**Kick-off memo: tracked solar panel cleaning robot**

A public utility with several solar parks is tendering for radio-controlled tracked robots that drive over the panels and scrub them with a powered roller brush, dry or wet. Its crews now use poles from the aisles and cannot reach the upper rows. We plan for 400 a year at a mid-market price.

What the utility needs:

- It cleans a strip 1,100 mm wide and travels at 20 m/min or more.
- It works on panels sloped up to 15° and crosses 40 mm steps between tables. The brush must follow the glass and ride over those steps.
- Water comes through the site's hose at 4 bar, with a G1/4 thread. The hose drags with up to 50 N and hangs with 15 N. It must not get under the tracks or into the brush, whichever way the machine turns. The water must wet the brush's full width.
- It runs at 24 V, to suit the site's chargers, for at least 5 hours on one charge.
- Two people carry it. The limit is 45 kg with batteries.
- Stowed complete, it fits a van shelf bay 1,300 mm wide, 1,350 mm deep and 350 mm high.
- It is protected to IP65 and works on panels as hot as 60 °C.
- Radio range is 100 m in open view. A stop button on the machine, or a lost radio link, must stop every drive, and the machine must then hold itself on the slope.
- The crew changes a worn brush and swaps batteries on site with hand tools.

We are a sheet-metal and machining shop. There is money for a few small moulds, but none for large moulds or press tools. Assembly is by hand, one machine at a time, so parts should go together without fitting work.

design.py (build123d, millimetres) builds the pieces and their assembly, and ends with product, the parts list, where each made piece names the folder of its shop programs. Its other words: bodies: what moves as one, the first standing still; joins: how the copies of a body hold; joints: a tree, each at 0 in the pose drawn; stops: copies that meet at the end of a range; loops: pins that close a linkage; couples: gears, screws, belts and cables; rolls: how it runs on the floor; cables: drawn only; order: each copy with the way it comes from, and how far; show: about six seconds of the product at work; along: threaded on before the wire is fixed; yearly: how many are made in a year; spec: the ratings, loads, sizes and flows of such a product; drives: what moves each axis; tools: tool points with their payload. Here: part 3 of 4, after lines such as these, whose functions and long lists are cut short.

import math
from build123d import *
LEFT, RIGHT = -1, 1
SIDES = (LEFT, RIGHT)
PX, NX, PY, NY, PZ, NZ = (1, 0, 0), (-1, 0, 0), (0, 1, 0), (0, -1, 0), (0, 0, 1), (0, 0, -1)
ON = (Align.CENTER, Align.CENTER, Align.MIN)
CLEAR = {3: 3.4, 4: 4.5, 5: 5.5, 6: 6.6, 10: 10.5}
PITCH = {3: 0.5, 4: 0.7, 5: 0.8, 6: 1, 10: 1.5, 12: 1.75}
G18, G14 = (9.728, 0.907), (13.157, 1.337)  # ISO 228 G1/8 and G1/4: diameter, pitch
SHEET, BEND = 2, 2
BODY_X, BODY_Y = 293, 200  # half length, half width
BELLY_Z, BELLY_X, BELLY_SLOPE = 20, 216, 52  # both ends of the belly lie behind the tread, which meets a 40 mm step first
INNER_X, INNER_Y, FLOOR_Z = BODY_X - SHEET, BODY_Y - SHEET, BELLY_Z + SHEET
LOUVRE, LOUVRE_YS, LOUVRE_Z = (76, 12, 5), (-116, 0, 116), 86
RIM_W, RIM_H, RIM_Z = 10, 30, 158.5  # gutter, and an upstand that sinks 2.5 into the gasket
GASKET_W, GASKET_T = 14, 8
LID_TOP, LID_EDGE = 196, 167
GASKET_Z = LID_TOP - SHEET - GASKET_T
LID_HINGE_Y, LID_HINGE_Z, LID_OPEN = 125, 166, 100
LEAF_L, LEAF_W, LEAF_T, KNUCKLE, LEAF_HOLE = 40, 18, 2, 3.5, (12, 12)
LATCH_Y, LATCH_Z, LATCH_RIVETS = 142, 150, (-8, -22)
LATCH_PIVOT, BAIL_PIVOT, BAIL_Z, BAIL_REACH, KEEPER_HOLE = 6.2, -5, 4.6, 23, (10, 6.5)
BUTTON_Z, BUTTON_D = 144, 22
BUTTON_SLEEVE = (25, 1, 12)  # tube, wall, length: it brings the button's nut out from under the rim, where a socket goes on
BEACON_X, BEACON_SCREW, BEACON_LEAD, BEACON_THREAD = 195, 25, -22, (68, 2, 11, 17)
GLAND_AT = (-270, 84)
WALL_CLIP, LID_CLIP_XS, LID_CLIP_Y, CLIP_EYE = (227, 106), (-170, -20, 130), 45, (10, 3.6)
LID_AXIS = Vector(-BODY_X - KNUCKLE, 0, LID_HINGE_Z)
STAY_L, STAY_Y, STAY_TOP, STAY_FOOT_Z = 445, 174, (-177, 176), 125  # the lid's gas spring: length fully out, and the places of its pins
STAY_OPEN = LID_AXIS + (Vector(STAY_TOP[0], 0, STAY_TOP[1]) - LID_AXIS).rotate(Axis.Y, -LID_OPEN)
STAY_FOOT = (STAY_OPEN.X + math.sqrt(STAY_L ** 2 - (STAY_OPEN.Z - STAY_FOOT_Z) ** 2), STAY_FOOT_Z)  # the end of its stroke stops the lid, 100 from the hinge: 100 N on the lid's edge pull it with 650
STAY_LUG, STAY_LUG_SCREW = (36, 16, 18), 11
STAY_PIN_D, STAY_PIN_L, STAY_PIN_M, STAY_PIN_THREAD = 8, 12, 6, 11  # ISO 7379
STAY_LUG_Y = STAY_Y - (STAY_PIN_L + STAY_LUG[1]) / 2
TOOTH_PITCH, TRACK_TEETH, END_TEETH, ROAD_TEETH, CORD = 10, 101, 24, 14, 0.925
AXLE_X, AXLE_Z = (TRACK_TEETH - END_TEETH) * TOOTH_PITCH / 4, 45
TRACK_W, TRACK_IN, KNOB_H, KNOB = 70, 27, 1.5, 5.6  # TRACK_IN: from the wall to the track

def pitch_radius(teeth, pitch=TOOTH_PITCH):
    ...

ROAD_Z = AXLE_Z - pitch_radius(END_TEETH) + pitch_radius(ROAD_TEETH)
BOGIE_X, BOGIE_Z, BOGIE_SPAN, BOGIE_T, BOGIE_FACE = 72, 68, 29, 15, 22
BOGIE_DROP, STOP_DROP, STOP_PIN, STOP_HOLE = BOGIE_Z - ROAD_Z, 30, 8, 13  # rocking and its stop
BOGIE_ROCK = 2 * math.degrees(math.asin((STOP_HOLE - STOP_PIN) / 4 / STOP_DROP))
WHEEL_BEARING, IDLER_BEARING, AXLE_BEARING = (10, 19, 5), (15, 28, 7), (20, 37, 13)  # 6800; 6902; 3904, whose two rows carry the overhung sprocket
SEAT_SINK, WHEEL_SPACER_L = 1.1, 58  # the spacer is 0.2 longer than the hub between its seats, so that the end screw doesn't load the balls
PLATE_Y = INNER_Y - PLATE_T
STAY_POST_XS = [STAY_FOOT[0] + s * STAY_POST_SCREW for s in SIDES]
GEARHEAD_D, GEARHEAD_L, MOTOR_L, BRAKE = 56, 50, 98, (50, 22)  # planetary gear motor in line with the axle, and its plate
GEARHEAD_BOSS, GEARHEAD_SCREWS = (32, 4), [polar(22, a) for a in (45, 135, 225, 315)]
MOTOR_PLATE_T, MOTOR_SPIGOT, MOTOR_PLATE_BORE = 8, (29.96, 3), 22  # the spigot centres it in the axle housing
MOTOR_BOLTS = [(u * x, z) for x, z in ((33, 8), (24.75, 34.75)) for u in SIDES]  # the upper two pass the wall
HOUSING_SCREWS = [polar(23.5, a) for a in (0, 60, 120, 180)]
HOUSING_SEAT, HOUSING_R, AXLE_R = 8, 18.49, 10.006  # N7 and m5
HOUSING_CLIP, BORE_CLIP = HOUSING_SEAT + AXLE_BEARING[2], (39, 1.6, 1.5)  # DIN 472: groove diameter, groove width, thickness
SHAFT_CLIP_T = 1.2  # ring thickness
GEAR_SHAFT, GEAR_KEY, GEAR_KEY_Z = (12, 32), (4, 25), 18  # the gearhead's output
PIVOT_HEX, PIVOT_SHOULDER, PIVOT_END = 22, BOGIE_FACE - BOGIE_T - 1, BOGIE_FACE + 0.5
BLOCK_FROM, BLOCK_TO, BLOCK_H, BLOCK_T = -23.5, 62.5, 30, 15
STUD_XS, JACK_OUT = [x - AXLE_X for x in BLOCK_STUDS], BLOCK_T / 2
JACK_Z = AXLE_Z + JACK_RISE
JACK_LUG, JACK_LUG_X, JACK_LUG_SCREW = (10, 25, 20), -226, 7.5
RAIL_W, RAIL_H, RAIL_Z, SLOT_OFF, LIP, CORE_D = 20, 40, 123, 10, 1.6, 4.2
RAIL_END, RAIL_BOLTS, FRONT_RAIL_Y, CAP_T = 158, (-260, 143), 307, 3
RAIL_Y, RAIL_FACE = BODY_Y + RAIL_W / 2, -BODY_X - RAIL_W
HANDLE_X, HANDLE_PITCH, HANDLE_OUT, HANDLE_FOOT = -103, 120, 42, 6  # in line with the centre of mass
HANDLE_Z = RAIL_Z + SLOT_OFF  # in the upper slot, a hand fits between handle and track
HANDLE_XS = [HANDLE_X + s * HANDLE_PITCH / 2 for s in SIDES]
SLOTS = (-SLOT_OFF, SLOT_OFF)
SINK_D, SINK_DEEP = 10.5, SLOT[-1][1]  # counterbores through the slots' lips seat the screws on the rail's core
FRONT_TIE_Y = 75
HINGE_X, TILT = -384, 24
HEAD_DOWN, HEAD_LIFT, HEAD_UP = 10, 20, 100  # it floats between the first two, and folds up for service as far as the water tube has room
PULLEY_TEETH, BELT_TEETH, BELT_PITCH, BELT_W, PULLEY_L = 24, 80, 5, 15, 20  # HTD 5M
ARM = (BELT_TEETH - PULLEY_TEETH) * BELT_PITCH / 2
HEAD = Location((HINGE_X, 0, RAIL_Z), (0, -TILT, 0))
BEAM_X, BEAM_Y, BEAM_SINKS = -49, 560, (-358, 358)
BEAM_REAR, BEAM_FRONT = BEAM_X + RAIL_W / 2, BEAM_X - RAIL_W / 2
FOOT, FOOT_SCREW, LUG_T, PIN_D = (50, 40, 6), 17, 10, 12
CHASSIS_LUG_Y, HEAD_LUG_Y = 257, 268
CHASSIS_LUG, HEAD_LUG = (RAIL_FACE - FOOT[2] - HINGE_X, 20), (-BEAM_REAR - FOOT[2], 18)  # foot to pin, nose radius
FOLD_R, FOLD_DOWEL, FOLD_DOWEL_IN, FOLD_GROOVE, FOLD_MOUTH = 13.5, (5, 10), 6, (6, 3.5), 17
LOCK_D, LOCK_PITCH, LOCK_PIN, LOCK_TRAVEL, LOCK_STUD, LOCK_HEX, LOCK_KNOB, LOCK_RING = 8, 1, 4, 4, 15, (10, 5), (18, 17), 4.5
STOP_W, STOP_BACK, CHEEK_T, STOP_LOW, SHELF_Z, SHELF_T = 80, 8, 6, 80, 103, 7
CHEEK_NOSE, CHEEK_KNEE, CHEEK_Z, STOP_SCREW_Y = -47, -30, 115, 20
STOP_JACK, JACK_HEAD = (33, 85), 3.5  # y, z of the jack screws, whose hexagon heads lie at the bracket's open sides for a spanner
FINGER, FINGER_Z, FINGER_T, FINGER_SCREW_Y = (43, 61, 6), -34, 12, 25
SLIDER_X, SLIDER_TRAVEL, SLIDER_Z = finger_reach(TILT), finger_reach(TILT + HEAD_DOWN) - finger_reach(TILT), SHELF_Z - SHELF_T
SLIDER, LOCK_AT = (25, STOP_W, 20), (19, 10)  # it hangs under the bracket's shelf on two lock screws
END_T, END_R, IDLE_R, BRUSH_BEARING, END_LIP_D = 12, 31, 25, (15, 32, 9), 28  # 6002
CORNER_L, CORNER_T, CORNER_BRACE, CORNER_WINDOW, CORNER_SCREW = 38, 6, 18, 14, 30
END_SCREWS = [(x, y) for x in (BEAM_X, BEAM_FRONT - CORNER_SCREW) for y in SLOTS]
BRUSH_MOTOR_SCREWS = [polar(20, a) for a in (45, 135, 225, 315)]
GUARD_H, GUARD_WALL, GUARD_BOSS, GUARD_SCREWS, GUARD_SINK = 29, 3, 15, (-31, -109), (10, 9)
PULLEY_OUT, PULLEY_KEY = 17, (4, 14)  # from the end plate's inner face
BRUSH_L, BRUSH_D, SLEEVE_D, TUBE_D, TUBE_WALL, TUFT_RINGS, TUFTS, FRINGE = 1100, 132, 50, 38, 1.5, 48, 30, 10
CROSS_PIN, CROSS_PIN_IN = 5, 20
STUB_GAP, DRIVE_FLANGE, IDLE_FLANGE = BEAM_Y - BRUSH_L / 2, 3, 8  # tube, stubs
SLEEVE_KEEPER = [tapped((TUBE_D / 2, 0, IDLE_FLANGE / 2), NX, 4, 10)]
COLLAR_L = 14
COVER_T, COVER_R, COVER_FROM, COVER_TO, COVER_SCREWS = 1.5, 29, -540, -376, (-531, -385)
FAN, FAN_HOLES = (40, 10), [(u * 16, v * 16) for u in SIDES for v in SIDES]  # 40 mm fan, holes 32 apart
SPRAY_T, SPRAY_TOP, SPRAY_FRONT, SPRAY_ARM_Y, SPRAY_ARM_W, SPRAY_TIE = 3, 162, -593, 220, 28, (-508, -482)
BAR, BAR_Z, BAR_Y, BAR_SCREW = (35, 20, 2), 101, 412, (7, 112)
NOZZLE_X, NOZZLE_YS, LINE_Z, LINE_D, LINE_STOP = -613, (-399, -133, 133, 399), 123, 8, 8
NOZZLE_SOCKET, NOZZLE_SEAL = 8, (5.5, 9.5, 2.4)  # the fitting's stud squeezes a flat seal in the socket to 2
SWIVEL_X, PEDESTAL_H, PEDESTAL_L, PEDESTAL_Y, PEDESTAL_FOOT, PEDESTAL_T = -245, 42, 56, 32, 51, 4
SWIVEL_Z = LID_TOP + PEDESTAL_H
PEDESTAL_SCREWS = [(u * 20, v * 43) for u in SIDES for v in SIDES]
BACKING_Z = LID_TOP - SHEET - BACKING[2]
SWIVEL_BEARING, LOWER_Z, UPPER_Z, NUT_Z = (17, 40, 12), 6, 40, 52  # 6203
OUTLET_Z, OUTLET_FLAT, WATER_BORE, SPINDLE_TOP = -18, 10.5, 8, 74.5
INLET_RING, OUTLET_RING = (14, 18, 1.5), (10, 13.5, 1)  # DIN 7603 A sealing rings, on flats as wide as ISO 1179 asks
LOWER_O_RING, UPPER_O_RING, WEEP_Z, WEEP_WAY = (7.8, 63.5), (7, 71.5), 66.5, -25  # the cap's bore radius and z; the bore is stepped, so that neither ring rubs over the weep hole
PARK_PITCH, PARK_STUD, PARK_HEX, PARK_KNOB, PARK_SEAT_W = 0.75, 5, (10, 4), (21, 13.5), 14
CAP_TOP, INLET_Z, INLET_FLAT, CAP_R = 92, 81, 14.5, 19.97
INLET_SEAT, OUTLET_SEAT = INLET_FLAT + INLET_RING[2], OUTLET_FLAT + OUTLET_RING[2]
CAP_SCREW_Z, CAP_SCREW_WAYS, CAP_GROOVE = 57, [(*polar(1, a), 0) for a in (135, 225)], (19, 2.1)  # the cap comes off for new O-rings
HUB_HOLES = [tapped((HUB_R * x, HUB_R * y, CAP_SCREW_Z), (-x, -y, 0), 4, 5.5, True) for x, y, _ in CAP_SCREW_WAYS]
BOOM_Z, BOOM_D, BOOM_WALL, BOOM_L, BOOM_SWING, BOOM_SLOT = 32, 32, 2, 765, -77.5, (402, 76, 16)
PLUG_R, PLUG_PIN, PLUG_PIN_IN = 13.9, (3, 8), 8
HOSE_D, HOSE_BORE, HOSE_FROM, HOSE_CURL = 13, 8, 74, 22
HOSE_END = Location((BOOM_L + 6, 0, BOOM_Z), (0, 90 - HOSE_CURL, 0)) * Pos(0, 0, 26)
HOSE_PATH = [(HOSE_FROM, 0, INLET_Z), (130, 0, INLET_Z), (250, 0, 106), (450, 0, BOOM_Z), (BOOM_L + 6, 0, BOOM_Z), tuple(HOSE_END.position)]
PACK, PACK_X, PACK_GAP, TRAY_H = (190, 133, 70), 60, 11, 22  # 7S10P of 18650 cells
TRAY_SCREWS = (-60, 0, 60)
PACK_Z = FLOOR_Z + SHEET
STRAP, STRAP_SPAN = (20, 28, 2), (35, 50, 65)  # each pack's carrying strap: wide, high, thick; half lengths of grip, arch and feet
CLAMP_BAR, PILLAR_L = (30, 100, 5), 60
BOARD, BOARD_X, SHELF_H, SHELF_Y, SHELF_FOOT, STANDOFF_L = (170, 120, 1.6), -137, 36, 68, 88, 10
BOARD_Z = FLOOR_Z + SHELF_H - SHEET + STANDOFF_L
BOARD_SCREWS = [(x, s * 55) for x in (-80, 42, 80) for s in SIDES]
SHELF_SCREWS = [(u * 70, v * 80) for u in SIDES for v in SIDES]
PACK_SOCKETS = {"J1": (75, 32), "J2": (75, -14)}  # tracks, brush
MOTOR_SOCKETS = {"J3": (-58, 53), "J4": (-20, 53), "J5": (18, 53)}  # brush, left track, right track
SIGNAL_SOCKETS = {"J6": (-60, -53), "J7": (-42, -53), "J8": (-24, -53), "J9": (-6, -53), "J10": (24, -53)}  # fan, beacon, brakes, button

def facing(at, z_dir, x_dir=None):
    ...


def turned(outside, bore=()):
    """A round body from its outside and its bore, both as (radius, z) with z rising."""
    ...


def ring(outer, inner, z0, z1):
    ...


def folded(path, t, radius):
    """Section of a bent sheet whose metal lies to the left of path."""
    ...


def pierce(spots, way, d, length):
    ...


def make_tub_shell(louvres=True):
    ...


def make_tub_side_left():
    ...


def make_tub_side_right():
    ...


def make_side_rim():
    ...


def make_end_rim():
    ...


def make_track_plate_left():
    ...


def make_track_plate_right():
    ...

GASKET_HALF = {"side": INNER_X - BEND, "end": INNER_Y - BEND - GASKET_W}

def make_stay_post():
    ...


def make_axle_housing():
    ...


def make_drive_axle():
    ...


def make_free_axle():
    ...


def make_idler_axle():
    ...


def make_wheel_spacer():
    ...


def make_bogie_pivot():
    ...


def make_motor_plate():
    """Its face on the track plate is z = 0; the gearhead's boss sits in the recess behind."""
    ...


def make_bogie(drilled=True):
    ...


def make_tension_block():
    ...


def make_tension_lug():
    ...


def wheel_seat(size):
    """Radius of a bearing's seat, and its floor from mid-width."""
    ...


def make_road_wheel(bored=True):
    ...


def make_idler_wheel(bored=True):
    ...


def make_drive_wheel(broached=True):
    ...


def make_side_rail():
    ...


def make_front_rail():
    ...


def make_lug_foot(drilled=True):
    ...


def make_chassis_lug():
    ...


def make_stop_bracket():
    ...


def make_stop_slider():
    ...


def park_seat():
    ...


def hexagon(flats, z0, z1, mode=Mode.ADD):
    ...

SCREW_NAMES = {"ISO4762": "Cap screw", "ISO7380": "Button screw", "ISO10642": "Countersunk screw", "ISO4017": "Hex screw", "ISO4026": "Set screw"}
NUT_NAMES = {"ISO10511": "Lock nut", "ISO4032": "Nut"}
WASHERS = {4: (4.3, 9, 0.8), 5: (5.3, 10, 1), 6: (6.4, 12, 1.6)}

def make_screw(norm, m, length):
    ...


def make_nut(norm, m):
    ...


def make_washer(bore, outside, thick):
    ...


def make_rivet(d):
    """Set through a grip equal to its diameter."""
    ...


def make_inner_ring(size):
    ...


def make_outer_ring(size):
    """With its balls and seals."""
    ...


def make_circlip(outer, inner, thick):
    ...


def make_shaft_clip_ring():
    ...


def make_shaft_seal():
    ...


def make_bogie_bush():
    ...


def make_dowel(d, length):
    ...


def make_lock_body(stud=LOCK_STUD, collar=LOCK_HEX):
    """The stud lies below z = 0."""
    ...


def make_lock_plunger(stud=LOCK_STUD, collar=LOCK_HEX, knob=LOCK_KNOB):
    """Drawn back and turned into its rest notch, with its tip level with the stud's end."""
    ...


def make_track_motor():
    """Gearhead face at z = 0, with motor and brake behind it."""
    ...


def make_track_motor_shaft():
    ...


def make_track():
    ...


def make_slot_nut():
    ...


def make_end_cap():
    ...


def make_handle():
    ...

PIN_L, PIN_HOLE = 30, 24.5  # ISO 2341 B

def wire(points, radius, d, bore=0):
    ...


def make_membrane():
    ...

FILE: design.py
def make_hose():
    return wire(HOSE_PATH, [300, 300, 300, 28], HOSE_D, HOSE_BORE)


def make_hose_tail():
    """G1/4 stud below z = 0; long nipple, union nut, barb and crimped ferrule above."""
    seat = HOSE_FROM - INLET_SEAT
    with BuildPart() as tail:
        add(turned([(G14[0] / 2, -9), (G14[0] / 2, 0), (7, 0), (7, seat - 6), (6, seat - 6), (6, seat), (HOSE_BORE / 2, seat), (HOSE_BORE / 2, seat + 20), (3.5, seat + 22)]))
        hexagon(19, 0, 8)
        hexagon(17, seat - 19, seat - 5)
        add(turned([(7.6, seat - 1.5), (7.6, seat + 6), (7.2, seat + 7), (7.2, seat + 11), (7.6, seat + 12), (7.6, seat + 20)], [(5, seat - 1.5), (5, seat), (HOSE_D / 2, seat), (HOSE_D / 2, seat + 20)]))
        Cylinder(3, 4 * seat, mode=Mode.SUBTRACT)
    return tail.part


def make_inlet_coupling():
    """Barb and ferrule below z = 0, G1/4 socket above."""
    with BuildPart() as coupling:
        add(turned([(3.5, -20), (HOSE_BORE / 2, -18), (HOSE_BORE / 2, 0), (7.6, 0), (7.6, 8)]))
        add(ring(15.2, HOSE_D, -14, 0))
        hexagon(17, 8, 24)
        add(turned([(3, -20), (3, 12), (G14[0] / 2, 12), (G14[0] / 2, 24)]), mode=Mode.SUBTRACT)
    return coupling.part


def push_in_ports(ways, z):
    """Sockets for 8 mm tube about (0, 0, z), with their collets."""
    with Locations(*[facing((0, 0, z), way) for way in ways]):
        add(turned([(5.8, 5), (5.8, 6.5), (7.2, 8), (7.2, 19), (5.5, 19), (5.5, 20.5), (7, 20.5), (7, 22)]))
    with Locations((0, 0, z)):
        Box(12.4, 12.4, 12.4)
        Box(7, 7, 7, mode=Mode.SUBTRACT)
    with Locations(*[facing((0, 0, z), way) for way in ways]):
        add(turned([(3, 3), (3, LINE_STOP), (LINE_D / 2, LINE_STOP), (LINE_D / 2, 22)]), mode=Mode.SUBTRACT)


def nozzle_fitting(ways):
    """G1/8 stud below z = 0."""
    z = LINE_Z - BAR_Z - BAR[2]
    with BuildPart() as fitting:
        add(turned([(G18[0] / 2, -8), (G18[0] / 2, 0), (5, 0), (5, z - 6)]))
        hexagon(13, 0, 5)
        push_in_ports(ways, z)
        add(turned([(2.5, -8), (2.5, z - 3)]), mode=Mode.SUBTRACT)
    return fitting.part


def make_nozzle_elbow():
    return nozzle_fitting([PY])


def make_nozzle_tee():
    return nozzle_fitting([PY, NY])


def make_feed_tee():
    with BuildPart() as tee:
        push_in_ports([PY, NY, PZ], 0)
    return tee.part


def make_outlet_fitting():
    with BuildPart() as fitting:
        add(turned([(G18[0] / 2, -6), (G18[0] / 2, 0), (6.8, 0), (6.8, 21), (5.5, 21), (5.5, 23), (7, 23), (7, 24.5)]))
        hexagon(14, 0, 19)
        add(turned([(3, -6), (3, 7), (LINE_D / 2, 7), (LINE_D / 2, 24.5)]), mode=Mode.SUBTRACT)
    return fitting.part


def make_nozzle():
    with BuildPart() as nozzle:
        hexagon(13, -11, 0)
        add(turned([(3.5, -16), (4.5, -15), (4.5, -11)]))
        add(turned([(0.6, -16), (0.6, -12), (3, -9), (3, -NOZZLE_SOCKET), (G18[0] / 2, -NOZZLE_SOCKET), (G18[0] / 2, 0)]), mode=Mode.SUBTRACT)
        with Locations(Location((0, 0, -16), (0, 45, 0))):
            Box(1.6, 10, 1.6, mode=Mode.SUBTRACT)  # the notch spreads the fan along the brush
    return nozzle.part


def make_line(span):
    return ring(LINE_D, 5.5, LINE_STOP - span / 2, span / 2 - LINE_STOP)


def make_pack():
    with BuildPart() as pack:
        Box(*PACK, align=ON)
        fillet(pack.edges(), 3)
        half = [(x, PACK[2] + rise) for x, rise in zip(STRAP_SPAN, (STRAP[1], 0, 0))]
        extrude(Plane.XZ * folded([(-x, z) for x, z in half[::-1]] + half, STRAP[2], 6), amount=STRAP[0] / 2, both=True)
    return pack.part


def make_pillar():
    with BuildPart() as pillar:
        hexagon(10, 0, PILLAR_L)
        pierce([(0, 0, 0), (0, 0, PILLAR_L)], PZ, 6, 36)
    return pillar.part


def make_thumb_screw():
    with BuildPart() as knob:
        with BuildSketch(Plane.XY.offset(8)):
            Circle(16)
            with PolarLocations(19, 7):
                Circle(5.5, mode=Mode.SUBTRACT)
        extrude(amount=11)
        add(turned([(2.5, -25), (3, -24.5), (3, 0), (7, 0), (7, 8)]))
    return knob.part


def make_standoff():
    return ring(4.2, 3, 0, STANDOFF_L)


CONNECTORS = {"XT60": (8.2, 15.6, 16), "XT30": (10.2, 5.2, 10), "XH": (7.4, 5.8, 7)}


def keyed(kind, inset):
    """Outline of a connector, with two corners off so that it fits one way only."""
    x, y = (v / 2 - inset for v in CONNECTORS[kind][:2])
    with BuildSketch() as outline:
        Polygon((-x, -y), (x, -y), (x, y - 1.2), (x - 1.2, y), (1.2 - x, y), (-x, y - 1.2), align=None)
    return outline.sketch


def make_socket(kind):
    high = CONNECTORS[kind][2]
    with BuildPart() as socket:
        extrude(keyed(kind, 0), amount=high)
        extrude(Plane.XY.offset(high) * keyed(kind, 0.7), amount=-high / 2, mode=Mode.SUBTRACT)
    return socket.part


def make_plug(kind):
    high = CONNECTORS[kind][2]
    with BuildPart() as plug:
        extrude(keyed(kind, 0), amount=high / 2)
        extrude(keyed(kind, 0.68), amount=-high / 2)
    return plug.part


CONNECTOR_AT = (-318, -190, 152.5)  # the head's in-line connector
CONNECTOR_CLIP = (15, CONNECTOR_AT[0] + BODY_X + RAIL_W / 2, CONNECTOR_AT[2] - RAIL_Z - RAIL_H / 2)
BEAM_CLIP, BEAM_CLIP_Y = (7.2, 13, 5.6), -320  # under the head's beam


def make_head_socket():
    return turned([(4.5, -36), (6, -26), (7.5, -24), (7.5, -6), (8.5, -6), (8.5, 0)], [(2, -36), (2, -8), (5.5, -8), (5.5, 0)])


def make_head_plug():
    with BuildPart() as plug:
        add(turned([(5.5, -8), (5.5, 0), (9, 0), (9, 12), (7.5, 13), (7.5, 24), (6, 26), (4.5, 36)]))
        with PolarLocations(9.2, 12):
            Cylinder(0.8, 12, align=ON, mode=Mode.SUBTRACT)
    return plug.part


def make_p_clip(d, x, z):
    """The loop is about y through x and z; the foot lies on z = 0 with its hole on the axis."""
    toe = -math.copysign(6, x)
    with BuildPart() as clip:
        with BuildSketch(Plane.XZ):
            with Locations((x, z)):
                Circle(z - 0.5)
            with Locations(((x + toe) / 2, 1.5)):
                Rectangle(abs(x - toe), 3)
            with Locations((x, z)):
                Circle(d / 2, mode=Mode.SUBTRACT)
        extrude(amount=5, both=True)
        pierce([(0, 0, 0)], PZ, CLEAR[5], 8)
    return clip.part


# ---------------------------------------------------------------- assembly, written in the order of the work
# Screws in tapped holes and plain nuts are set with thread-locker; every screw, rivet, pin, housing and block that closes a hole in
# the tub or the lid is bedded in sealant. Neither is drawn
places, bodies, joins, joints, stops, couples, loops, fasteners, order = {}, {"chassis": []}, [], [], [], [], [], {}, []
benches = [order]
OUT_OF_TUB = [0, 0, 200]


def copy(piece, body, place):
    places.setdefault(piece, []).append(place)
    name = f"{piece}-{len(places[piece])}"
    bodies.setdefault(body, []).append(name)
    return name


def put(names, way=None, travel=30, **how):
    names = [names] if isinstance(names, str) else names
    benches[-1].append({"put": names, **({"from": list(way), "travel": travel} if way else {}), **how})
    return names[0]


def fit(piece, body, place, way=None, travel=30, **how):
    return put(copy(piece, body, place), way, travel, **how)


def start_group(name):
    benches.append([])
    benches[-2].append({"group": name, "steps": benches[-1]})


def end_group(way=None, travel=30, **how):
    benches.pop()
    put("@" + benches[-1][-1]["group"], way, travel, **how)


def join(kind, first, *others):
    joins.extend([first, other, kind] for other in others)


def up(place, sign=1):
    return tuple(Plane(place).z_dir * sign)


def hinge(name, on, place, **how):
    joints.append({"name": name, "type": "hinge", "on": on, "moves": name, "at": list(place.position), "axis": list(up(place)), **how})


def screws(norm, m, length, body, spots, *then):
    """then: the further moves that bring them clear of the work."""
    piece = f"{SCREW_NAMES[norm]} M{m}x{length}"
    fasteners[piece] = (f"{norm} M{m}x{length}", make_screw, (norm, m, length))
    names = [copy(piece, body, spot) for spot in spots]
    return put(names, path=[list(up(spots[0], length + 12)), *then]) if then else put(names, up(spots[0]), length + 2)


def nuts(norm, m, body, spots, travel=12):
    piece = f"{NUT_NAMES[norm]} M{m}"
    fasteners[piece] = (f"{norm} M{m}", make_nut, (norm, m))
    put([copy(piece, body, spot) for spot in spots], up(spots[0]), travel)


def washers(m, body, spots, *then):
    """Gives the places on top of them."""
    fasteners[f"Washer M{m}"] = (f"ISO7089 M{m}", make_washer, WASHERS[m])
    names = [copy(f"Washer M{m}", body, spot) for spot in spots]
    put(names, **({"path": [list(up(spots[0], 12)), *then]} if then else {"way": up(spots[0]), "travel": 12}))
    return [spot * Pos(0, 0, WASHERS[m][2]) for spot in spots]


def rivets(d, body, spots):
    fasteners[f"Rivet {d}"] = (f"RIVET {d}x{d}", make_rivet, (d,))
    put([copy(f"Rivet {d}", body, spot) for spot in spots], up(spots[0]), 8)


def bearing(kind, inner_body, outer_body, place, way, travel):
    rings = [copy(f"{kind} bearing inner", inner_body, place), copy(f"{kind} bearing outer", outer_body, place)]
    put(rings, way, travel)
    return rings


def slot_nuts(body, spots):
    """They slide in from the left end of their rail; spots lie on its face, x along the slot."""
    put([copy("Slot nut", body, spot * Pos(0, 0, -LIP)) for spot in spots], NY, 2 * BEAM_Y)


def wall(s, x, out, z):
    """A place on a side wall: z points outward and y up."""
    return facing((x, s * (BODY_Y + out), z), (0, s, 0), (-s, 0, 0))


def inside(s, x, z):
    return facing((x, s * PLATE_Y, z), (0, -s, 0), PX)


def wheel_place(s, x, z, teeth):
    """Turned so that its grooves meet the track's teeth."""
    return Pos(x, 0, z) * Rot(0, -math.degrees((AXLE_X - x) % TOOTH_PITCH / pitch_radius(teeth)), 0) * wall(s, 0, TRACK_IN + TRACK_W / 2, 0)


def free_wheel(piece, name, carrier, s, x, z, teeth):
    """A road wheel has a spacer between like bearings; the idler takes the track's pull on a thicker, stepped axle."""
    way, middle, idler = (0, s, 0), wheel_place(s, x, z, teeth), piece == "Idler wheel"
    fit("Idler axle" if idler else "Free axle", carrier, wall(s, x, BLOCK_T if idler else BOGIE_FACE, z), way, 20)
    start_group(name)
    hub, seat = fit(piece, name, middle), middle * Pos(0, 0, -wheel_seat(WHEEL_BEARING)[1])
    _, inboard = bearing("Idler" if idler else "Wheel", carrier, name, seat * Pos(0, 0, -WHEEL_BEARING[2]), (0, -s, 0), 10)
    if not idler:
        fit("Wheel spacer", carrier, seat, way, TRACK_W)
    _, outboard = bearing("Wheel", carrier, name, seat * Pos(0, 0, WHEEL_SPACER_L), way, 10)
    join("press", hub, inboard, outboard)  # the hub's shoulders are caught between the two
    end_group(way, 80)
    screws("ISO7380", 6, 12, carrier, washers(6, carrier, [seat * Pos(0, 0, WHEEL_SPACER_L + WHEEL_BEARING[2])]))
    hinge(name, carrier, facing(middle.position, NY))
    return hub


def build_tub():
    start_group("tub")
    shell = fit("Tub shell", "chassis", Pos())
    for s, side in zip(SIDES, ("left", "right")):
        join("weld", fit(f"Tub side {side}", "chassis", Pos(0, s * INNER_Y, 0), (0, s, 0)), shell)  # TIG seam
    for s, side in zip(SIDES, ("left", "right")):
        join("weld", fit("Side rim", "chassis", Location((0, s * (INNER_Y - RIM_W), RIM_Z), (0, 0, 90 - 90 * s)), PZ), f"Tub side {side}-1")
    for s in SIDES:
        end_rim = fit("End rim", "chassis", Location((s * (INNER_X - RIM_W), 0, RIM_Z), (0, 0, -90 * s)), PZ)
        join("weld", end_rim, shell, "Side rim-1", "Side rim-2")  # the mitres are welded tight across gutter and upstand, and dressed flush on top
    end_group()


def build_track(s, side):
    way, inward, drive = (0, s, 0), (0, -s, 0), f"{side} drive"
    start_group(f"{side} plate")
    plate = fit(f"Track plate {side}", "chassis", Pos(0, s * PLATE_Y, 0))
    if s == RIGHT:
        fit("Stay post", "chassis", inside(s, *STAY_FOOT), inward)
        screws("ISO10642", 5, 16, "chassis", [wall(s, x, -SHEET, STAY_FOOT[1]) for x in STAY_POST_XS])
    end_group(path=[[0, -s * 20, 0], OUT_OF_TUB])
    start_group(f"{side} axle unit")
    at = wall(s, AXLE_X, 0, AXLE_Z)
    housing = fit("Axle housing", "chassis", at)
    start_group(f"{side} axle")
    axle = fit("Drive axle", drive, at)
    inner, outer = bearing("Axle", drive, "chassis", at * Pos(0, 0, HOUSING_SEAT), inward, 20)
    join("snap", fit("Shaft circlip", drive, at * Pos(0, 0, HOUSING_SEAT - SHAFT_CLIP_T), inward, 20), axle)
    end_group(way, 40)
    join("snap", fit("Bore circlip", "chassis", at * Pos(0, 0, HOUSING_CLIP), way, 80), housing)
    join("press", housing, outer, fit("Shaft seal", "chassis", at * Pos(0, 0, -2), inward, 15))
    join("press", axle, inner)
    end_group(way, 20)
    screws("ISO10642", 4, 16, "chassis", [inside(s, AXLE_X + x, AXLE_Z + z) for x, z in HOUSING_SCREWS], OUT_OF_TUB)
    face = wall(s, AXLE_X, PLATE_Y - BODY_Y, AXLE_Z)
    start_group(f"{side} motor")
    fit("Motor plate", "chassis", face)
    put([copy(piece, body, face * Pos(0, 0, -MOTOR_PLATE_T)) for piece, body in (("Track motor", "chassis"), ("Track motor shaft", drive))], inward, GEAR_SHAFT[1] + 2)
    screws("ISO10642", 5, 16, "chassis", [face * Pos(x, y, 0) for x, y in GEARHEAD_SCREWS])
    end_group(path=[[0, -s * (GEAR_SHAFT[1] - MOTOR_PLATE_T + 2), 0], [0, 0, GEARHEAD_D + 4], [0, -s * 20, 0], OUT_OF_TUB])  # it passes 2 short of the other motor's brake
    for bolts, length in ((MOTOR_BOLTS[:2], 14), (MOTOR_BOLTS[2:], 25)):
        spots = [inside(s, AXLE_X + x, AXLE_Z + z) * Pos(0, 0, MOTOR_PLATE_T) for x, z in bolts]
        screws("ISO4762", 4, length, "chassis", washers(4, "chassis", spots, OUT_OF_TUB), OUT_OF_TUB)
    nuts("ISO10511", 4, "chassis", washers(4, "chassis", [wall(s, AXLE_X + x, 0, AXLE_Z + z) for x, z in MOTOR_BOLTS[2:]]))
    sprocket = fit("Drive wheel", drive, wheel_place(s, AXLE_X, AXLE_Z, END_TEETH), way, 80)
    cover = wall(s, AXLE_X, TRACK_IN + TRACK_W, AXLE_Z)
    fit("Large washer", drive, cover, way, 5)
    screws("ISO7380", 6, 12, drive, [cover * Pos(0, 0, WASHERS[6][2])])
    hinge(drive, "chassis", facing(at.position, NY))
    fit("Tension lug", "chassis", wall(s, JACK_LUG_X, 0, JACK_Z), way)
    screws("ISO7380", 4, 16, "chassis", [inside(s, JACK_LUG_X, JACK_Z + u * JACK_LUG_SCREW) for u in SIDES], OUT_OF_TUB)
    screws("ISO7380", 6, 35, "chassis", washers(6, "chassis", [inside(s, x, AXLE_Z) for x in STUD_XS]), OUT_OF_TUB)  # studs: locked and sealed once, and never undone
    fit("Tension block", "chassis", facing((-AXLE_X, s * (BODY_Y + JACK_OUT), AXLE_Z), NY, PX) * Pos(0, 0, -JACK_OUT), way)
    screws("ISO4762", 6, 25, "chassis", [facing((JACK_LUG_X - JACK_LUG[0] / 2, s * (BODY_Y + JACK_OUT), JACK_Z), NX)])
    nuts("ISO10511", 6, "chassis", washers(6, "chassis", [wall(s, x, BLOCK_T, AXLE_Z) for x in STUD_XS]))
    carried = [(free_wheel("Idler wheel", f"{side} idler", "chassis", s, -AXLE_X, AXLE_Z, END_TEETH), f"{side} idler")]
    for u, end in zip(SIDES, ("front", "rear")):
        bogie, x = f"{side} {end} bogie", u * BOGIE_X
        pin = fit("Stop pin", "chassis", wall(s, x, PLATE_Y - BODY_Y, BOGIE_Z - STOP_DROP), way)
        join("press", pin, plate)
        fit("Bogie pivot", "chassis", wall(s, x, 0, BOGIE_Z), way, 25)
        nuts("ISO10511", 10, "chassis", [inside(s, x, BOGIE_Z)], 20)
        start_group(bogie)
        at = wall(s, x, BOGIE_FACE - BOGIE_T, BOGIE_Z)
        rocker = fit("Bogie", bogie, at)
        join("press", fit("Bogie bush", bogie, at * Rot(180, 0, 0), inward, 20), rocker)
        end_group(way, 20)
        cover = wall(s, x, PIVOT_END, BOGIE_Z)
        fit("Large washer", "chassis", cover, way, 5)
        screws("ISO7380", 6, 12, "chassis", [cover * Pos(0, 0, WASHERS[6][2])])
        hinge(bogie, "chassis", at, range=[-BOGIE_ROCK, BOGIE_ROCK], holds_by="load")  # the ground sets it
        stops.extend({"joint": bogie, "at": v * BOGIE_ROCK, "between": [rocker, pin]} for v in SIDES)
        for v in SIDES:
            name = f"{side} road wheel {int(u + v / 2 + 2.5)}"
            carried.append((free_wheel("Road wheel", name, bogie, s, x + v * BOGIE_SPAN, ROAD_Z, ROAD_TEETH), name))
    track = fit("Track", "chassis", facing((0, s * (BODY_Y + TRACK_IN + TRACK_W / 2), AXLE_Z), NY, PX), in_place="wound")
    couples.extend({"follows": name, "drive": drive, "between": [hub, sprocket], "belt": track} for hub, name in carried)


def build_lug(piece, body, s, face, reach):
    """face: the middle of the foot on its rail, z off the rail and x along it."""
    start_group(f"{piece.lower()} {len(places.get(piece, [])) + 1}")
    at = face * facing((0, 0, FOOT[2] + reach), (s, 0, 0), NZ)
    part = fit(piece, body, at)
    if piece == "Head lug":
        join("press", fit("Fold dowel", body, at * facing((FOLD_R, 0, FOLD_DOWEL_IN - LUG_T / 2), NZ), (0, -s, 0), 10), part)
    fit("Lug foot", body, face, up(face, -1), 10)
    screws("ISO10642", 5, 16, body, [face * facing((0, y, 0), NZ) for y in SLOTS])
    end_group(up(face), 20)
    screws("ISO4762", 5, 12, body, washers(5, body, [face * Pos(u * FOOT_SCREW, y, FOOT[2]) for u in SIDES for y in SLOTS]))
    return part

def front_face(y, z=0):
    return facing((RAIL_FACE, y, RAIL_Z + z), NX, PY)


def beam_face(y, z=0):
    return HEAD * facing((BEAM_REAR, y, z), PX, PY)


def build_frame():
    for s in SIDES:
        way = (0, s, 0)
        side_rail = fit("Side rail", "chassis", Location((0, s * RAIL_Y, RAIL_Z), (90 - 90 * s, 0, 0)), way)
        bolts = [(x, RAIL_Z + z) for x in RAIL_BOLTS for z in SLOTS]
        screws("ISO4762", 5, 30, "chassis", washers(5, "chassis", [wall(s, x, RAIL_W - SINK_DEEP, z) for x, z in bolts]))
        nuts("ISO10511", 5, "chassis", [inside(s, x, z) for x, z in bolts])
        fit("Handle", "chassis", wall(s, HANDLE_X, RAIL_W, HANDLE_Z), way)
        screws("ISO4762", 6, 45, "chassis", [wall(s, x, RAIL_W + HANDLE_FOOT, HANDLE_Z) for x in HANDLE_XS])
        nuts("ISO10511", 6, "chassis", [inside(s, x, HANDLE_Z) for x in HANDLE_XS])
        join("press", fit("End cap", "chassis", facing((RAIL_END, s * RAIL_Y, RAIL_Z), PX, PY), PX, 10), side_rail)
    middle = RAIL_FACE + RAIL_W / 2
    start_group("front rail")
    front_rail = fit("Front rail", "chassis", Location((middle, 0, RAIL_Z), (0, 0, 90)))
    slot_nuts("chassis", [front_face(y, z) for s in SIDES for y in (s * STOP_SCREW_Y, s * CHASSIS_LUG_Y - FOOT_SCREW, s * CHASSIS_LUG_Y + FOOT_SCREW) for z in SLOTS])
    slot_nuts("chassis", [facing((middle, CONNECTOR_AT[1] - 15, RAIL_Z + RAIL_H / 2), PZ, PY)])
    for s in SIDES:
        join("press", fit("End cap", "chassis", facing((middle, s * FRONT_RAIL_Y, RAIL_Z), (0, s, 0), PX), (0, s, 0), 10), front_rail)
    end_group(NX)
    for y, length in ((RAIL_Y, 30), (FRONT_TIE_Y, 25)):
        screws("ISO4762", 5, length, "chassis", washers(5, "chassis", [front_face(s * y, z) * Pos(0, 0, -SINK_DEEP) for s in SIDES for z in SLOTS]))
    nuts("ISO10511", 5, "chassis", [facing((-INNER_X, s * FRONT_TIE_Y, RAIL_Z + z), PX) for s in SIDES for z in SLOTS])
    for s in SIDES:
        build_lug("Chassis lug", "chassis", s, front_face(s * CHASSIS_LUG_Y), CHASSIS_LUG[0])
    seat = facing((HINGE_X + FOLD_R, LUG_T / 2 - CHASSIS_LUG_Y, RAIL_Z), PY, PZ)
    fit("Distance ring", "chassis", seat, PY, 10)
    plunger = [copy(piece, body, seat * Pos(0, 0, LOCK_RING)) for piece, body in (("Lock body", "chassis"), ("Lock plunger", "head lock"))]
    put(plunger, PY, LOCK_STUD + 2)
    hinge("head lock", "chassis", seat * Rot(180, 0, 0), type="slide", range=[0, LOCK_TRAVEL], after={"head": HEAD_UP}, holds_by=plunger)  # out of its rest notch, its spring drives it home
    stops.append({"joint": "head lock", "at": LOCK_TRAVEL, "between": plunger})
    start_group("height stop")
    bracket = fit("Stop bracket", "chassis", Pos(RAIL_FACE, 0, 0))
    jack_x = SLIDER_X + SLIDER[0] + JACK_HEAD
    turns, backed = (360 * run / PITCH[5] for run in (SLIDER_TRAVEL, RAIL_FACE - STOP_BACK - jack_x))
    for s, side in zip(SIDES, ("left", "right")):
        at = (jack_x, s * STOP_JACK[0], STOP_JACK[1])
        jack = screws("ISO4017", 5, 25, f"{side} jack", [facing(at, NX)])
        hinge(f"{side} jack", "chassis", facing(at, PX), type="screw", pitch=PITCH[5], range=[-turns, backed], after={"height slider": -SLIDER_TRAVEL, "head": HEAD_LIFT})
        stops.append({"joint": f"{side} jack", "at": backed, "between": [jack, bracket]})
    end_group(NX)
    screws("ISO4762", 5, 14, "chassis", washers(5, "chassis", [front_face(s * STOP_SCREW_Y, z) * Pos(0, 0, STOP_BACK) for s in SIDES for z in SLOTS]))
    fit("Stop slider", "height slider", Pos(SLIDER_X, 0, SLIDER_Z), NX, 45)
    lock = screws("ISO4762", 5, 20, "height slider", washers(5, "height slider", [Pos(SLIDER_X + LOCK_AT[0], s * LOCK_AT[1], SHELF_Z) for s in SIDES]))
    hinge("height slider", "chassis", facing((SLIDER_X, 0, SLIDER_Z), PX), type="slide", range=[-SLIDER_TRAVEL, SLIDER_TRAVEL],
          after={"left jack": turns, "right jack": turns, "head": HEAD_LIFT}, holds_by=[f"Washer M5-{len(places['Washer M5'])}", bracket])
    stops.extend({"joint": "height slider", "at": s * SLIDER_TRAVEL, "between": [lock, bracket]} for s in SIDES)
    return {"left jack": turns, "right jack": turns, "height slider": SLIDER_TRAVEL}


def on_board(x, y, z=0):
    return BOARD_X + x, y, BOARD_Z + BOARD[2] + z


WALL_CLIP_AT = facing((WALL_CLIP[0], -INNER_Y, WALL_CLIP[1]), PY, PZ)
LID_CLIPS = {s: [facing((x, s * LID_CLIP_Y - CLIP_EYE[0], LID_TOP - SHEET), NZ, PY) for x in LID_CLIP_XS] for s in SIDES}  # beacon lead, aerial lead


def build_electrics():
    patches = [copy("Membrane", "chassis", facing((INNER_X, y, LOUVRE_Z), NX, PY)) for y in LOUVRE_YS]
    put(patches, path=[[-20, 0, 0], OUT_OF_TUB])
    join("glue", "Tub shell-1", *patches)
    fit("Cable clip", "chassis", WALL_CLIP_AT, path=[[0, 20, 0], OUT_OF_TUB])
    rivets(3, "chassis", [wall(LEFT, WALL_CLIP[0], 0, WALL_CLIP[1])])
    fit("Power button", "chassis", facing((BODY_X, 0, BUTTON_Z), PX), PX, 40)
    behind = facing((INNER_X, 0, BUTTON_Z), NX, PY)
    fit("Button sleeve", "chassis", behind, NX, 35)
    fit("Button nut", "chassis", behind * Pos(0, 0, BUTTON_SLEEVE[2]), NX, 25)
    fit("Cable gland", "chassis", wall(LEFT, GLAND_AT[0], 0, GLAND_AT[1]), NY, 12)
    fit("Gland nut", "chassis", facing((GLAND_AT[0], -INNER_Y, GLAND_AT[1]), PY, PX), path=[[0, 20, 0], [10, 0, 0], OUT_OF_TUB])
    start_group("controller")
    shelf = fit("Board shelf", "chassis", Pos(BOARD_X, 0, FLOOR_Z))
    posts = [copy("Standoff", "chassis", Pos(BOARD_X + x, y, BOARD_Z - STANDOFF_L)) for x, y in BOARD_SCREWS]
    put(posts, NZ, 15)
    join("press", shelf, *posts)
    start_group("board")
    board = fit("Controller board", "chassis", Pos(BOARD_X, 0, BOARD_Z))
    sockets = [(kind, xy, copy(f"{kind} socket", "chassis", Pos(on_board(*xy)))) for kind, group in (("XT60", PACK_SOCKETS), ("XT30", MOTOR_SOCKETS), ("XH", SIGNAL_SOCKETS)) for xy in group.values()]
    put([name for *_, name in sockets], PZ, 10)
    join("solder", board, *[name for *_, name in sockets])
    end_group(PZ)
    screws("ISO7380", 3, 6, "chassis", [Pos(on_board(x, y)) for x, y in BOARD_SCREWS])
    end_group(PZ, 200)
    screws("ISO7380", 4, 10, "chassis", [facing((BOARD_X + x, y, BELLY_Z), NZ) for x, y in SHELF_SCREWS])
    nuts("ISO10511", 4, "chassis", [Pos(BOARD_X + x, y, FLOOR_Z + SHEET) for x, y in SHELF_SCREWS])
    fit("Battery tray", "chassis", Pos(PACK_X, 0, FLOOR_Z), PZ, 200)
    screws("ISO7380", 6, 12, "chassis", [facing((PACK_X + x, 0, BELLY_Z), NZ) for x in TRAY_SCREWS])
    put([copy("Pillar", "chassis", Pos(PACK_X + x, 0, PACK_Z)) for x in TRAY_SCREWS], PZ, 12)  # they part the packs; the middle one takes the clamp
    put([copy("Battery pack", "chassis", Pos(PACK_X, s * (PACK[1] + PACK_GAP) / 2, PACK_Z)) for s in SIDES], PZ, 200)
    fit("Clamp bar", "chassis", Pos(PACK_X, 0, PACK_Z + PACK[2]), PZ, 120)
    fit("Thumb screw", "chassis", Pos(PACK_X, 0, PACK_Z + PACK[2] + CLAMP_BAR[2]), PZ)
    for kind, xy, socket in sockets:
        join("press", fit(f"{kind} plug", "chassis", Pos(on_board(*xy, CONNECTORS[kind][2])), PZ, 12), socket)
    start_group("head lead")
    foot = Pos(RAIL_FACE + RAIL_W / 2, CONNECTOR_AT[1] - 15, RAIL_Z + RAIL_H / 2)
    socket = fit("Head socket", "chassis", facing(CONNECTOR_AT, PY))
    join("clamp", fit("P clip", "chassis", foot, NY), socket)
    end_group(PZ)
    screws("ISO7380", 5, 8, "chassis", [foot * Pos(0, 0, 3)])
    join("press", fit("Head plug", "chassis", facing(CONNECTOR_AT, PY), PY, 12), socket)  # its coupling ring screws on


SWIVEL = Pos(SWIVEL_X, 0, SWIVEL_Z)
BOOM = SWIVEL * Rot(0, 0, BOOM_SWING)


def build_swivel():
    start_group("swivel")
    fit("Pedestal", "lid", Pos(SWIVEL_X, 0, LID_TOP))
    fit("Spindle", "lid", SWIVEL, NZ, 80)
    for piece, out in (("Outlet seal", OUTLET_FLAT), ("Outlet fitting", OUTLET_SEAT)):
        fit(piece, "lid", SWIVEL * facing((-out, 0, OUTLET_Z), NX, PY), NX, 10)
    fit("Swivel disc", "lid", SWIVEL, PZ, 80)
    start_group("boom")
    hub, tube = fit("Swivel hub", "boom", BOOM), fit("Boom", "boom", BOOM * Pos(0, 0, BOOM_Z), tuple(Plane(BOOM).x_dir))
    join("weld", tube, hub)  # TIG fillet
    rings = [bearing("Swivel", "lid", "boom", SWIVEL * Pos(0, 0, LOWER_Z), PZ, 65)]
    fit("Swivel spacer", "lid", SWIVEL * Pos(0, 0, LOWER_Z + SWIVEL_BEARING[2]), PZ, 50)
    rings.append(bearing("Swivel", "lid", "boom", SWIVEL * Pos(0, 0, UPPER_Z), PZ, 30))
    tip = BOOM * facing((BOOM_L, 0, BOOM_Z), PX, NZ)
    plug = fit("Boom plug", "boom", tip, up(tip), 20)
    join("press", fit("Plug pin", "boom", tip * facing(((BOOM_D - PLUG_PIN[1]) / 2, 0, -PLUG_PIN_IN), PX), NZ, 12), tube, plug)
    end_group(PZ, 80)
    seat = BOOM * park_seat()
    plunger = [copy("Park lock body", "boom", seat), copy("Park lock plunger", "boom lock", seat)]
    put(plunger, up(seat), PARK_STUD + 2)
    fit("Lock ring", "lid", SWIVEL * Pos(0, 0, NUT_Z), PZ)  # drawn to 25 N m with the boom parked and locked: the spacer then holds 20 N m, and the boom's weight asks 2.2
    for piece, (_, z) in (("Lower O ring", LOWER_O_RING), ("O ring", UPPER_O_RING)):
        fit(piece, "lid", SWIVEL * Pos(0, 0, z), PZ, 15)
    join("press", hub, *[outer for _, outer in rings])
    fit("Swivel cap", "boom", BOOM, PZ)
    for hole, way in zip(HUB_HOLES, CAP_SCREW_WAYS):
        screws("ISO4026", 4, 6, "boom", [BOOM * facing(hole["at"], way)])
    port, end = BOOM * facing((INLET_SEAT, 0, INLET_Z), PX, PY), BOOM * HOSE_END
    fit("Inlet seal", "boom", port * Pos(0, 0, -INLET_RING[2]), up(port), 12)
    tail = fit("Hose tail", "boom", port, up(port), 12)
    hose = fit("Hose", "boom", BOOM, in_place="threaded")
    join("crimp", hose, tail, fit("Inlet coupling", "boom", end, up(end), 25))
    end_group(PZ)
    hinge("boom", "lid", SWIVEL)
    hinge("boom lock", "boom", seat * Rot(180, 0, 0), type="slide", range=[0, LOCK_TRAVEL], after={"boom": -BOOM_SWING}, holds_by=plunger)
    stops.append({"joint": "boom lock", "at": LOCK_TRAVEL, "between": plunger})


def build_stay():
    """The gas spring hangs from the backing plate, rod down. It is fitted extended, with the lid swung open, and is drawn shut"""
    top, foot = (Vector(x, STAY_Y, z) for x, z in (STAY_TOP, STAY_FOOT))
    way, shut, off = (foot - top).normalized(), (foot - top).length, Vector(0, STAY_PIN_L / 2, 0)
    start_group("stay")
    plate, lug = fit("Backing plate", "lid", Pos(SWIVEL_X, 0, BACKING_Z)), Pos(STAY_TOP[0], STAY_LUG_Y, BACKING_Z)
    fit("Stay lug", "lid", lug, NZ)
    screws("ISO4762", 5, 25, "lid", [lug * facing((s * STAY_LUG_SCREW, 0, -STAY_LUG[2]), NZ) for s in SIDES])
    put([copy("Gas spring tube", "stay tube", facing(top, PY, way)), copy("Gas spring rod", "stay rod", facing(foot, PY, -way))], NZ)
    fit("Shoulder screw", "lid", facing(top - off, PY), PY, 25)
    end_group(PZ, 80)
    fit("Shoulder screw", "chassis", facing(foot + off, NY), path=[[0, -40, 0], OUT_OF_TUB])
    opened = foot - STAY_OPEN - (0, STAY_Y, 0)
    hinge("stay tube", "lid", facing(top, PY), range=[0, LID_OPEN + way.get_angle(opened)])
    hinge("stay rod", "stay tube", facing(foot, way), type="slide", range=[0, STAY_L - shut])
    loops.append({"between": ["stay rod", "chassis"], "at": list(foot), "axis": list(PY)})
    return plate


def build_lid():
    backing = build_stay()
    start_group("lid")
    lid = fit("Lid", "lid", Pos())
    leaves = [facing((-BODY_X, s * LID_HINGE_Y, LID_HINGE_Z), NX, PZ) for s in SIDES]
    for at in leaves:
        put([copy("Lid leaf", "lid", at), copy("Tub leaf", "chassis", at)], NX)
        rivets(4, "lid", [at * Pos(LEAF_HOLE[0], u * LEAF_HOLE[1], LEAF_T) for u in SIDES])
    for s in SIDES:
        at = facing((BODY_X, s * LATCH_Y, LATCH_Z + BAIL_REACH), PX, PZ)
        fit("Latch keeper", "lid", at, PX)
        rivets(3, "lid", [at * Pos(KEEPER_HOLE[0], u * KEEPER_HOLE[1], 1) for u in SIDES])
    for s in SIDES:
        join("glue", fit("Side gasket", "lid", Pos(0, s * (GASKET_HALF["end"] + GASKET_W / 2), GASKET_Z), NZ), lid)
    for s in SIDES:
        join("glue", fit("End gasket", "lid", Location((s * (GASKET_HALF["side"] - GASKET_W / 2), 0, GASKET_Z), (0, 0, 90)), NZ), lid)
    at = Pos(BEACON_X, 0, LID_TOP)
    fit("Aerial", "lid", at, PZ, 12)
    fit("Aerial nut", "lid", at * facing((0, 0, -SHEET), NZ), NZ, 10)
    put([copy("Beacon base", "lid", at), copy("Beacon lens", "lid", at)], PZ, 15)
    screws("ISO7380", 4, 10, "lid", [at * facing((0, s * BEACON_SCREW, -SHEET), NZ) for s in SIDES])
    clips = [copy("Cable clip", "lid", at) for s in SIDES for at in LID_CLIPS[s]]
    put(clips, NZ)
    end_group(PZ, 40)
    join("glue", lid, backing, *clips)
    build_swivel()
    screws("ISO4762", 5, 14, "lid", washers(5, "lid", [Pos(SWIVEL_X + x, y, LID_TOP + PEDESTAL_T) for x, y in PEDESTAL_SCREWS]))
    for at in leaves:
        rivets(4, "chassis", [at * Pos(-LEAF_HOLE[0], u * LEAF_HOLE[1], LEAF_T) for u in SIDES])
    for s, side in zip(SIDES, ("left", "right")):
        at, lever, bail = facing((BODY_X, s * LATCH_Y, LATCH_Z), PX, PZ), f"{side} latch", f"{side} bail"
        put([copy("Latch base", "chassis", at), copy("Latch lever", lever, at), copy("Latch bail", bail, at)], path=[[0, 0, 3], [30, 0, 0]])
        rivets(3, "chassis", [at * Pos(x, 0, 1) for x in LATCH_RIVETS])
        hinge(lever, "chassis", at * facing((0, 0, LATCH_PIVOT), PY), range=[0, 130], after={bail: 130}, holds_by="hand")
        hinge(bail, lever, at * facing((BAIL_PIVOT, 0, BAIL_Z), NY), slack=True)
    hinge("lid", "chassis", facing(LID_AXIS, NY), range=[0, LID_OPEN], after={"left bail": 90, "right bail": 90, "boom": -BOOM_SWING, "boom lock": LOCK_TRAVEL},
          holds_by=["Gas spring tube-1", "Gas spring rod-1"])  # the gas spring lifts it, with the parked boom, from 30 degrees on
    stops.append({"joint": "lid", "at": LID_OPEN, "between": ["Gas spring rod-1", "Gas spring tube-1"]})


def arm(s, x=0, out=0):
    """A place on an end plate's inner face: z points outward and x along the arm."""
    return HEAD * facing((x, s * (BEAM_Y + out), 0), (0, s, 0), PX)


def build_spray_bar():
    fit("Spray frame", "head", Pos(), up(beam_face(0)), 10)
    screws("ISO7380", 5, 8, "head", [beam_face(s * SPRAY_ARM_Y, z) * Pos(0, 0, SPRAY_T) for s in SIDES for z in SLOTS])
    fit("Spray bar", "head", Pos(SPRAY_FRONT, 0, BAR_Z), NX)
    ys = [s * SPRAY_ARM_Y + u * BAR_SCREW[0] for s in SIDES for u in SIDES]
    screws("ISO7380", 4, 12, "head", [facing((SPRAY_FRONT - BAR[2], y, BAR_SCREW[1]), NX) for y in ys])
    nuts("ISO10511", 4, "head", [facing((SPRAY_FRONT + SPRAY_T, y, BAR_SCREW[1]), PX) for y in ys])
    start_group("spray line")
    tee = fit("Feed tee", "head", Pos(NOZZLE_X, 0, LINE_Z))
    for s in SIDES:
        last, start = tee, 0
        for line, fitting, y in (("Inner line", "Nozzle tee", NOZZLE_YS[2]), ("Outer line", "Nozzle elbow", NOZZLE_YS[3])):
            tube = fit(line, "head", facing((NOZZLE_X, s * (start + y) / 2, LINE_Z), PY), (0, s, 0), 20)
            join("press", tube, last)
            last, start = fit(fitting, "head", Location((NOZZLE_X, s * y, BAR_Z + BAR[2]), (0, 0, 90 + 90 * s)), (0, s, 0), 20), y
            join("press", tube, last)
    end_group(PZ, 15)
    for k, y in enumerate(NOZZLE_YS, 1):  # each nozzle is held with its fan along the brush, and its fitting's swivelling stud is drawn tight from above
        start_group(f"nozzle {k}")
        fit("Nozzle", "head", Pos(NOZZLE_X, y, BAR_Z))
        fit("Nozzle seal", "head", Pos(NOZZLE_X, y, BAR_Z - NOZZLE_SOCKET), PZ, 10)
        end_group(NZ, 10)


def build_head(lowered):
    start_group("head")
    fit("Head beam", "head", HEAD * Location((BEAM_X, 0, 0), (0, 0, -90)))
    slot_nuts("head", [beam_face(y, z) for s in SIDES for y in (s * FINGER_SCREW_Y, s * SPRAY_ARM_Y, s * HEAD_LUG_Y - FOOT_SCREW, s * HEAD_LUG_Y + FOOT_SCREW) for z in SLOTS])
    fronts = [HEAD * facing((BEAM_FRONT, s * (BEAM_Y - CORNER_SCREW), z), NX, PY) for s in SIDES for z in SLOTS]
    tops = [HEAD * facing((BEAM_X, y, RAIL_H / 2), PZ, PY) for y in COVER_SCREWS]
    under = HEAD * facing((BEAM_X, BEAM_CLIP_Y, -RAIL_H / 2), NZ, PX)
    slot_nuts("head", [*fronts, *tops, under * Rot(0, 0, 90)])
    fit("Beam clip", "head", under, up(under), 10)
    screws("ISO7380", 5, 8, "head", [under * Pos(0, 0, 3)])
    for s in SIDES:
        fit("Corner angle", "head", HEAD * facing((BEAM_FRONT, s * BEAM_Y, 0), (0, 0, s), NX), up(fronts[0]), 10)
    screws("ISO4762", 5, 12, "head", washers(5, "head", [at * Pos(0, 0, CORNER_T) for at in fronts]))
    start_group("brush")
    middle = HEAD * facing((-ARM, 0, 0), NY, PX)
    tube = fit("Brush tube", "brush", middle)
    stubs = [fit(piece, "brush", arm(s, -ARM, -STUB_GAP), (0, s, 0), 35) for s, piece in zip(SIDES, ("Drive stub", "Idle stub"))]
    join("weld", tube, *stubs)  # TIG all round, with both journals clamped in line in V-blocks; the seams are dressed flush
    pin, keeper = arm(LEFT, -ARM, -STUB_GAP) * facing((0, 0, -CROSS_PIN_IN), PX), arm(RIGHT, -ARM, -STUB_GAP) * facing(SLEEVE_KEEPER[0]["at"], PX)
    join("press", fit("Spring pin", "brush", pin, up(pin), SLEEVE_D), stubs[0], tube)
    fit("Brush sleeve", "brush", middle, PY, BRUSH_L + 40)  # with the idle plate and the keeper screw off, a worn sleeve slides off over the bearing
    screws("ISO4762", 4, 8, "brush", [keeper])
    rings = [bearing("Brush", "brush", "head", arm(s, -ARM), (0, s, 0), 40) for s in SIDES]
    seat = facing((3.5, 0, PULLEY_OUT + PULLEY_L / 2), PX, PZ)
    fit("Pulley key", "brush", arm(LEFT, -ARM) * seat, up(beam_face(0)), 10)
    end_group(up(fronts[0]), 80)
    fit("Wave washer", "head", arm(RIGHT, -ARM, BRUSH_BEARING[2]), PY, 15)
    for s, piece, norm, stub, (inner, _) in zip(SIDES, ("Drive plate", "Idle plate"), ("ISO4762", "ISO10642"), stubs, rings):
        join("press", inner, stub)
        fit(piece, "head", arm(s), (0, s, 0), 45)
        screws(norm, 5, 20, "head", [arm(s) * Pos(x, y, END_T) for x, y in END_SCREWS])
    fit("Stub collar", "brush", arm(RIGHT, -ARM, BRUSH_BEARING[2]), PY, 15)
    screws("ISO10642", 6, 16, "brush", [arm(RIGHT, -ARM, BRUSH_BEARING[2] + COLLAR_L)])  # collar and screw clamp the inner ring on the stub's shoulder
    put([copy("Brush motor", "head", arm(LEFT)), copy("Brush motor shaft", "brush drive", arm(LEFT))], PY, 40)
    screws("ISO4017", 5, 20, "head", washers(5, "head", [arm(LEFT) * Pos(x, y, END_T) for x, y in BRUSH_MOTOR_SCREWS]))  # a spanner reaches them under the pulley, to set the belt
    pulleys = []
    for body, x in (("brush", -ARM), ("brush drive", 0)):
        at = arm(LEFT, x, PULLEY_OUT)
        pulleys.append(fit("Pulley", body, at, NY, 25))
        screws("ISO4026", 4, 6, body, [at * facing((13.5, 0, PULLEY_L / 2), PX)], [0, -30, 0])
        hinge(body, "head", at)
    belt = fit("Brush belt", "head", arm(LEFT, -ARM / 2, PULLEY_OUT + PULLEY_L / 2), in_place="wound")  # endless, it goes on with the pulleys
    couples.append({"follows": "brush", "drive": "brush drive", "between": pulleys, "belt": belt})
    fit("Belt guard", "head", arm(LEFT, 0, END_T), NY)
    screws("ISO4762", 5, 30, "head", [arm(LEFT, x, END_T + GUARD_H - GUARD_SINK[1]) for x in GUARD_SCREWS])
    start_group("motor cover")
    fit("Motor cover", "head", HEAD)
    end = HEAD * facing((0, COVER_TO, 0), PY, PX)
    fit("Fan", "head", end * Pos(0, 0, -COVER_T - FAN[1]), NY, 170)
    fit("Fan guard", "head", end, PY, 10)
    screws("ISO7380", 3, 16, "head", [end * Pos(x, y, 1.3) for x, y in FAN_HOLES])
    nuts("ISO4032", 3, "head", [end * facing((x, y, -COVER_T - FAN[1]), NZ) for x, y in FAN_HOLES])
    end_group(PY, 160)
    screws("ISO4762", 5, 6, "head", [at * Pos(0, 0, COVER_T) for at in tops])
    build_spray_bar()
    for s in SIDES:
        build_lug("Head lug", "head", s, beam_face(s * HEAD_LUG_Y), HEAD_LUG[0])
    fit("Stop finger", "head", HEAD * Pos(BEAM_REAR, 0, FINGER_Z), up(beam_face(0)), 10)
    screws("ISO4762", 5, 12, "head", washers(5, "head", [beam_face(s * FINGER_SCREW_Y, z) * Pos(0, 0, FINGER[2]) for s in SIDES for z in SLOTS]))
    end_group(NX, 80)
    slant = Vector(1, 0, -1).normalized()  # the R-clips lie clear of the plunger
    for s in SIDES:
        pin = fit("Hinge pin", "chassis", facing((HINGE_X, s * (HEAD_LUG_Y + LUG_T / 2), RAIL_Z), (0, s, 0), slant), (0, s, 0), 35)
        join("snap", fit("Spring clip", "chassis", facing((HINGE_X, s * (HEAD_LUG_Y + LUG_T / 2 - PIN_HOLE), RAIL_Z), PY, slant), slant, 22), pin)
    # At work its weight rests on the height stop, and the brush lifts it over a frame; a hand only folds it up
    hinge("head", "chassis", facing((HINGE_X, 0, RAIL_Z), PY), range=[-HEAD_DOWN, HEAD_UP], after=lowered, holds_by="hand")
    stops.append({"joint": "head", "at": -HEAD_DOWN, "between": ["Stop finger-1", "Stop slider-1"]})
    stops.append({"joint": "head", "at": HEAD_UP, "between": ["Fold dowel-1", "Chassis lug-1"]})


def copies(piece, shape):
    return [place * shape for place in places[piece]]


def standard(piece):
    _, maker, sizes = fasteners[piece]
    return copies(piece, maker(*sizes))


build_tub()
for hand, side_name in zip(SIDES, ("left", "right")):
    build_track(hand, side_name)
stop_backed_off = build_frame()
build_electrics()
build_lid()
build_head(stop_backed_off)

if __name__ == "__main__":
    assembly = Compound(children=[
        *copies("Tub shell", make_tub_shell()),  # Tub shell
        *copies("Tub side left", make_tub_side_left()),  # Tub side left
        *copies("Tub side right", make_tub_side_right()),  # Tub side right
        *copies("Side rim", make_side_rim()),  # Side rim
        *copies("End rim", make_end_rim()),  # End rim
        *copies("Track plate left", make_track_plate_left()),  # Track plate left
        *copies("Axle housing", make_axle_housing()),  # Axle housing
        *copies("Drive axle", make_drive_axle()),  # Drive axle
        *copies("Axle bearing inner", make_inner_ring(AXLE_BEARING)),  # Axle bearing inner
        *copies("Axle bearing outer", make_outer_ring(AXLE_BEARING)),  # Axle bearing outer
        *copies("Shaft circlip", make_shaft_clip_ring()),  # Shaft circlip
        *copies("Bore circlip", make_circlip(BORE_CLIP[0], 32.2, BORE_CLIP[2])),  # Bore circlip
        *copies("Shaft seal", make_shaft_seal()),  # Shaft seal
        *copies("Motor plate", make_motor_plate()),  # Motor plate
        *copies("Track motor", make_track_motor()),  # Track motor
        *copies("Track motor shaft", make_track_motor_shaft()),  # Track motor shaft
        *copies("Drive wheel", make_drive_wheel()),  # Drive wheel
        *copies("Large washer", make_washer(6.4, 18, 1.6)),  # Large washer
        *copies("Tension lug", make_tension_lug()),  # Tension lug

        *copies("Tension block", make_tension_block()),  # Tension block
        *copies("Free axle", make_free_axle()),  # Free axle
        *copies("Idler axle", make_idler_axle()),  # Idler axle
        *copies("Idler wheel", make_idler_wheel()),  # Idler wheel
        *copies("Idler bearing inner", make_inner_ring(IDLER_BEARING)),  # Idler bearing inner
        *copies("Idler bearing outer", make_outer_ring(IDLER_BEARING)),  # Idler bearing outer
        *copies("Wheel bearing inner", make_inner_ring(WHEEL_BEARING)),  # Wheel bearing inner
        *copies("Wheel bearing outer", make_outer_ring(WHEEL_BEARING)),  # Wheel bearing outer
        *copies("Wheel spacer", make_wheel_spacer()),  # Wheel spacer
        *copies("Stop pin", make_dowel(STOP_PIN, 28)),  # Stop pin
        *copies("Bogie pivot", make_bogie_pivot()),  # Bogie pivot
        *copies("Bogie", make_bogie()),  # Bogie
        *copies("Bogie bush", make_bogie_bush()),  # Bogie bush
        *copies("Road wheel", make_road_wheel()),  # Road wheel
        *copies("Track", make_track()),  # Track
        *copies("Track plate right", make_track_plate_right()),  # Track plate right
        *copies("Stay post", make_stay_post()),  # Stay post
        *copies("Side rail", make_side_rail()),  # Side rail
        *copies("Handle", make_handle()),  # Handle
        *copies("End cap", make_end_cap()),  # End cap
        *copies("Front rail", make_front_rail()),  # Front rail
        *copies("Slot nut", make_slot_nut()),  # Slot nut
        *copies("Chassis lug", make_chassis_lug()),  # Chassis lug
        *copies("Lug foot", make_lug_foot()),  # Lug foot
        *copies("Distance ring", make_washer(LOCK_D + 0.2, 12, LOCK_RING)),  # Distance ring
        *copies("Lock body", make_lock_body()),  # Lock body
        *copies("Lock plunger", make_lock_plunger()),  # Lock plunger
        *copies("Stop bracket", make_stop_bracket()),  # Stop bracket
        *copies("Stop slider", make_stop_slider()),  # Stop slider
        *copies("Membrane", make_membrane()),  # Membrane
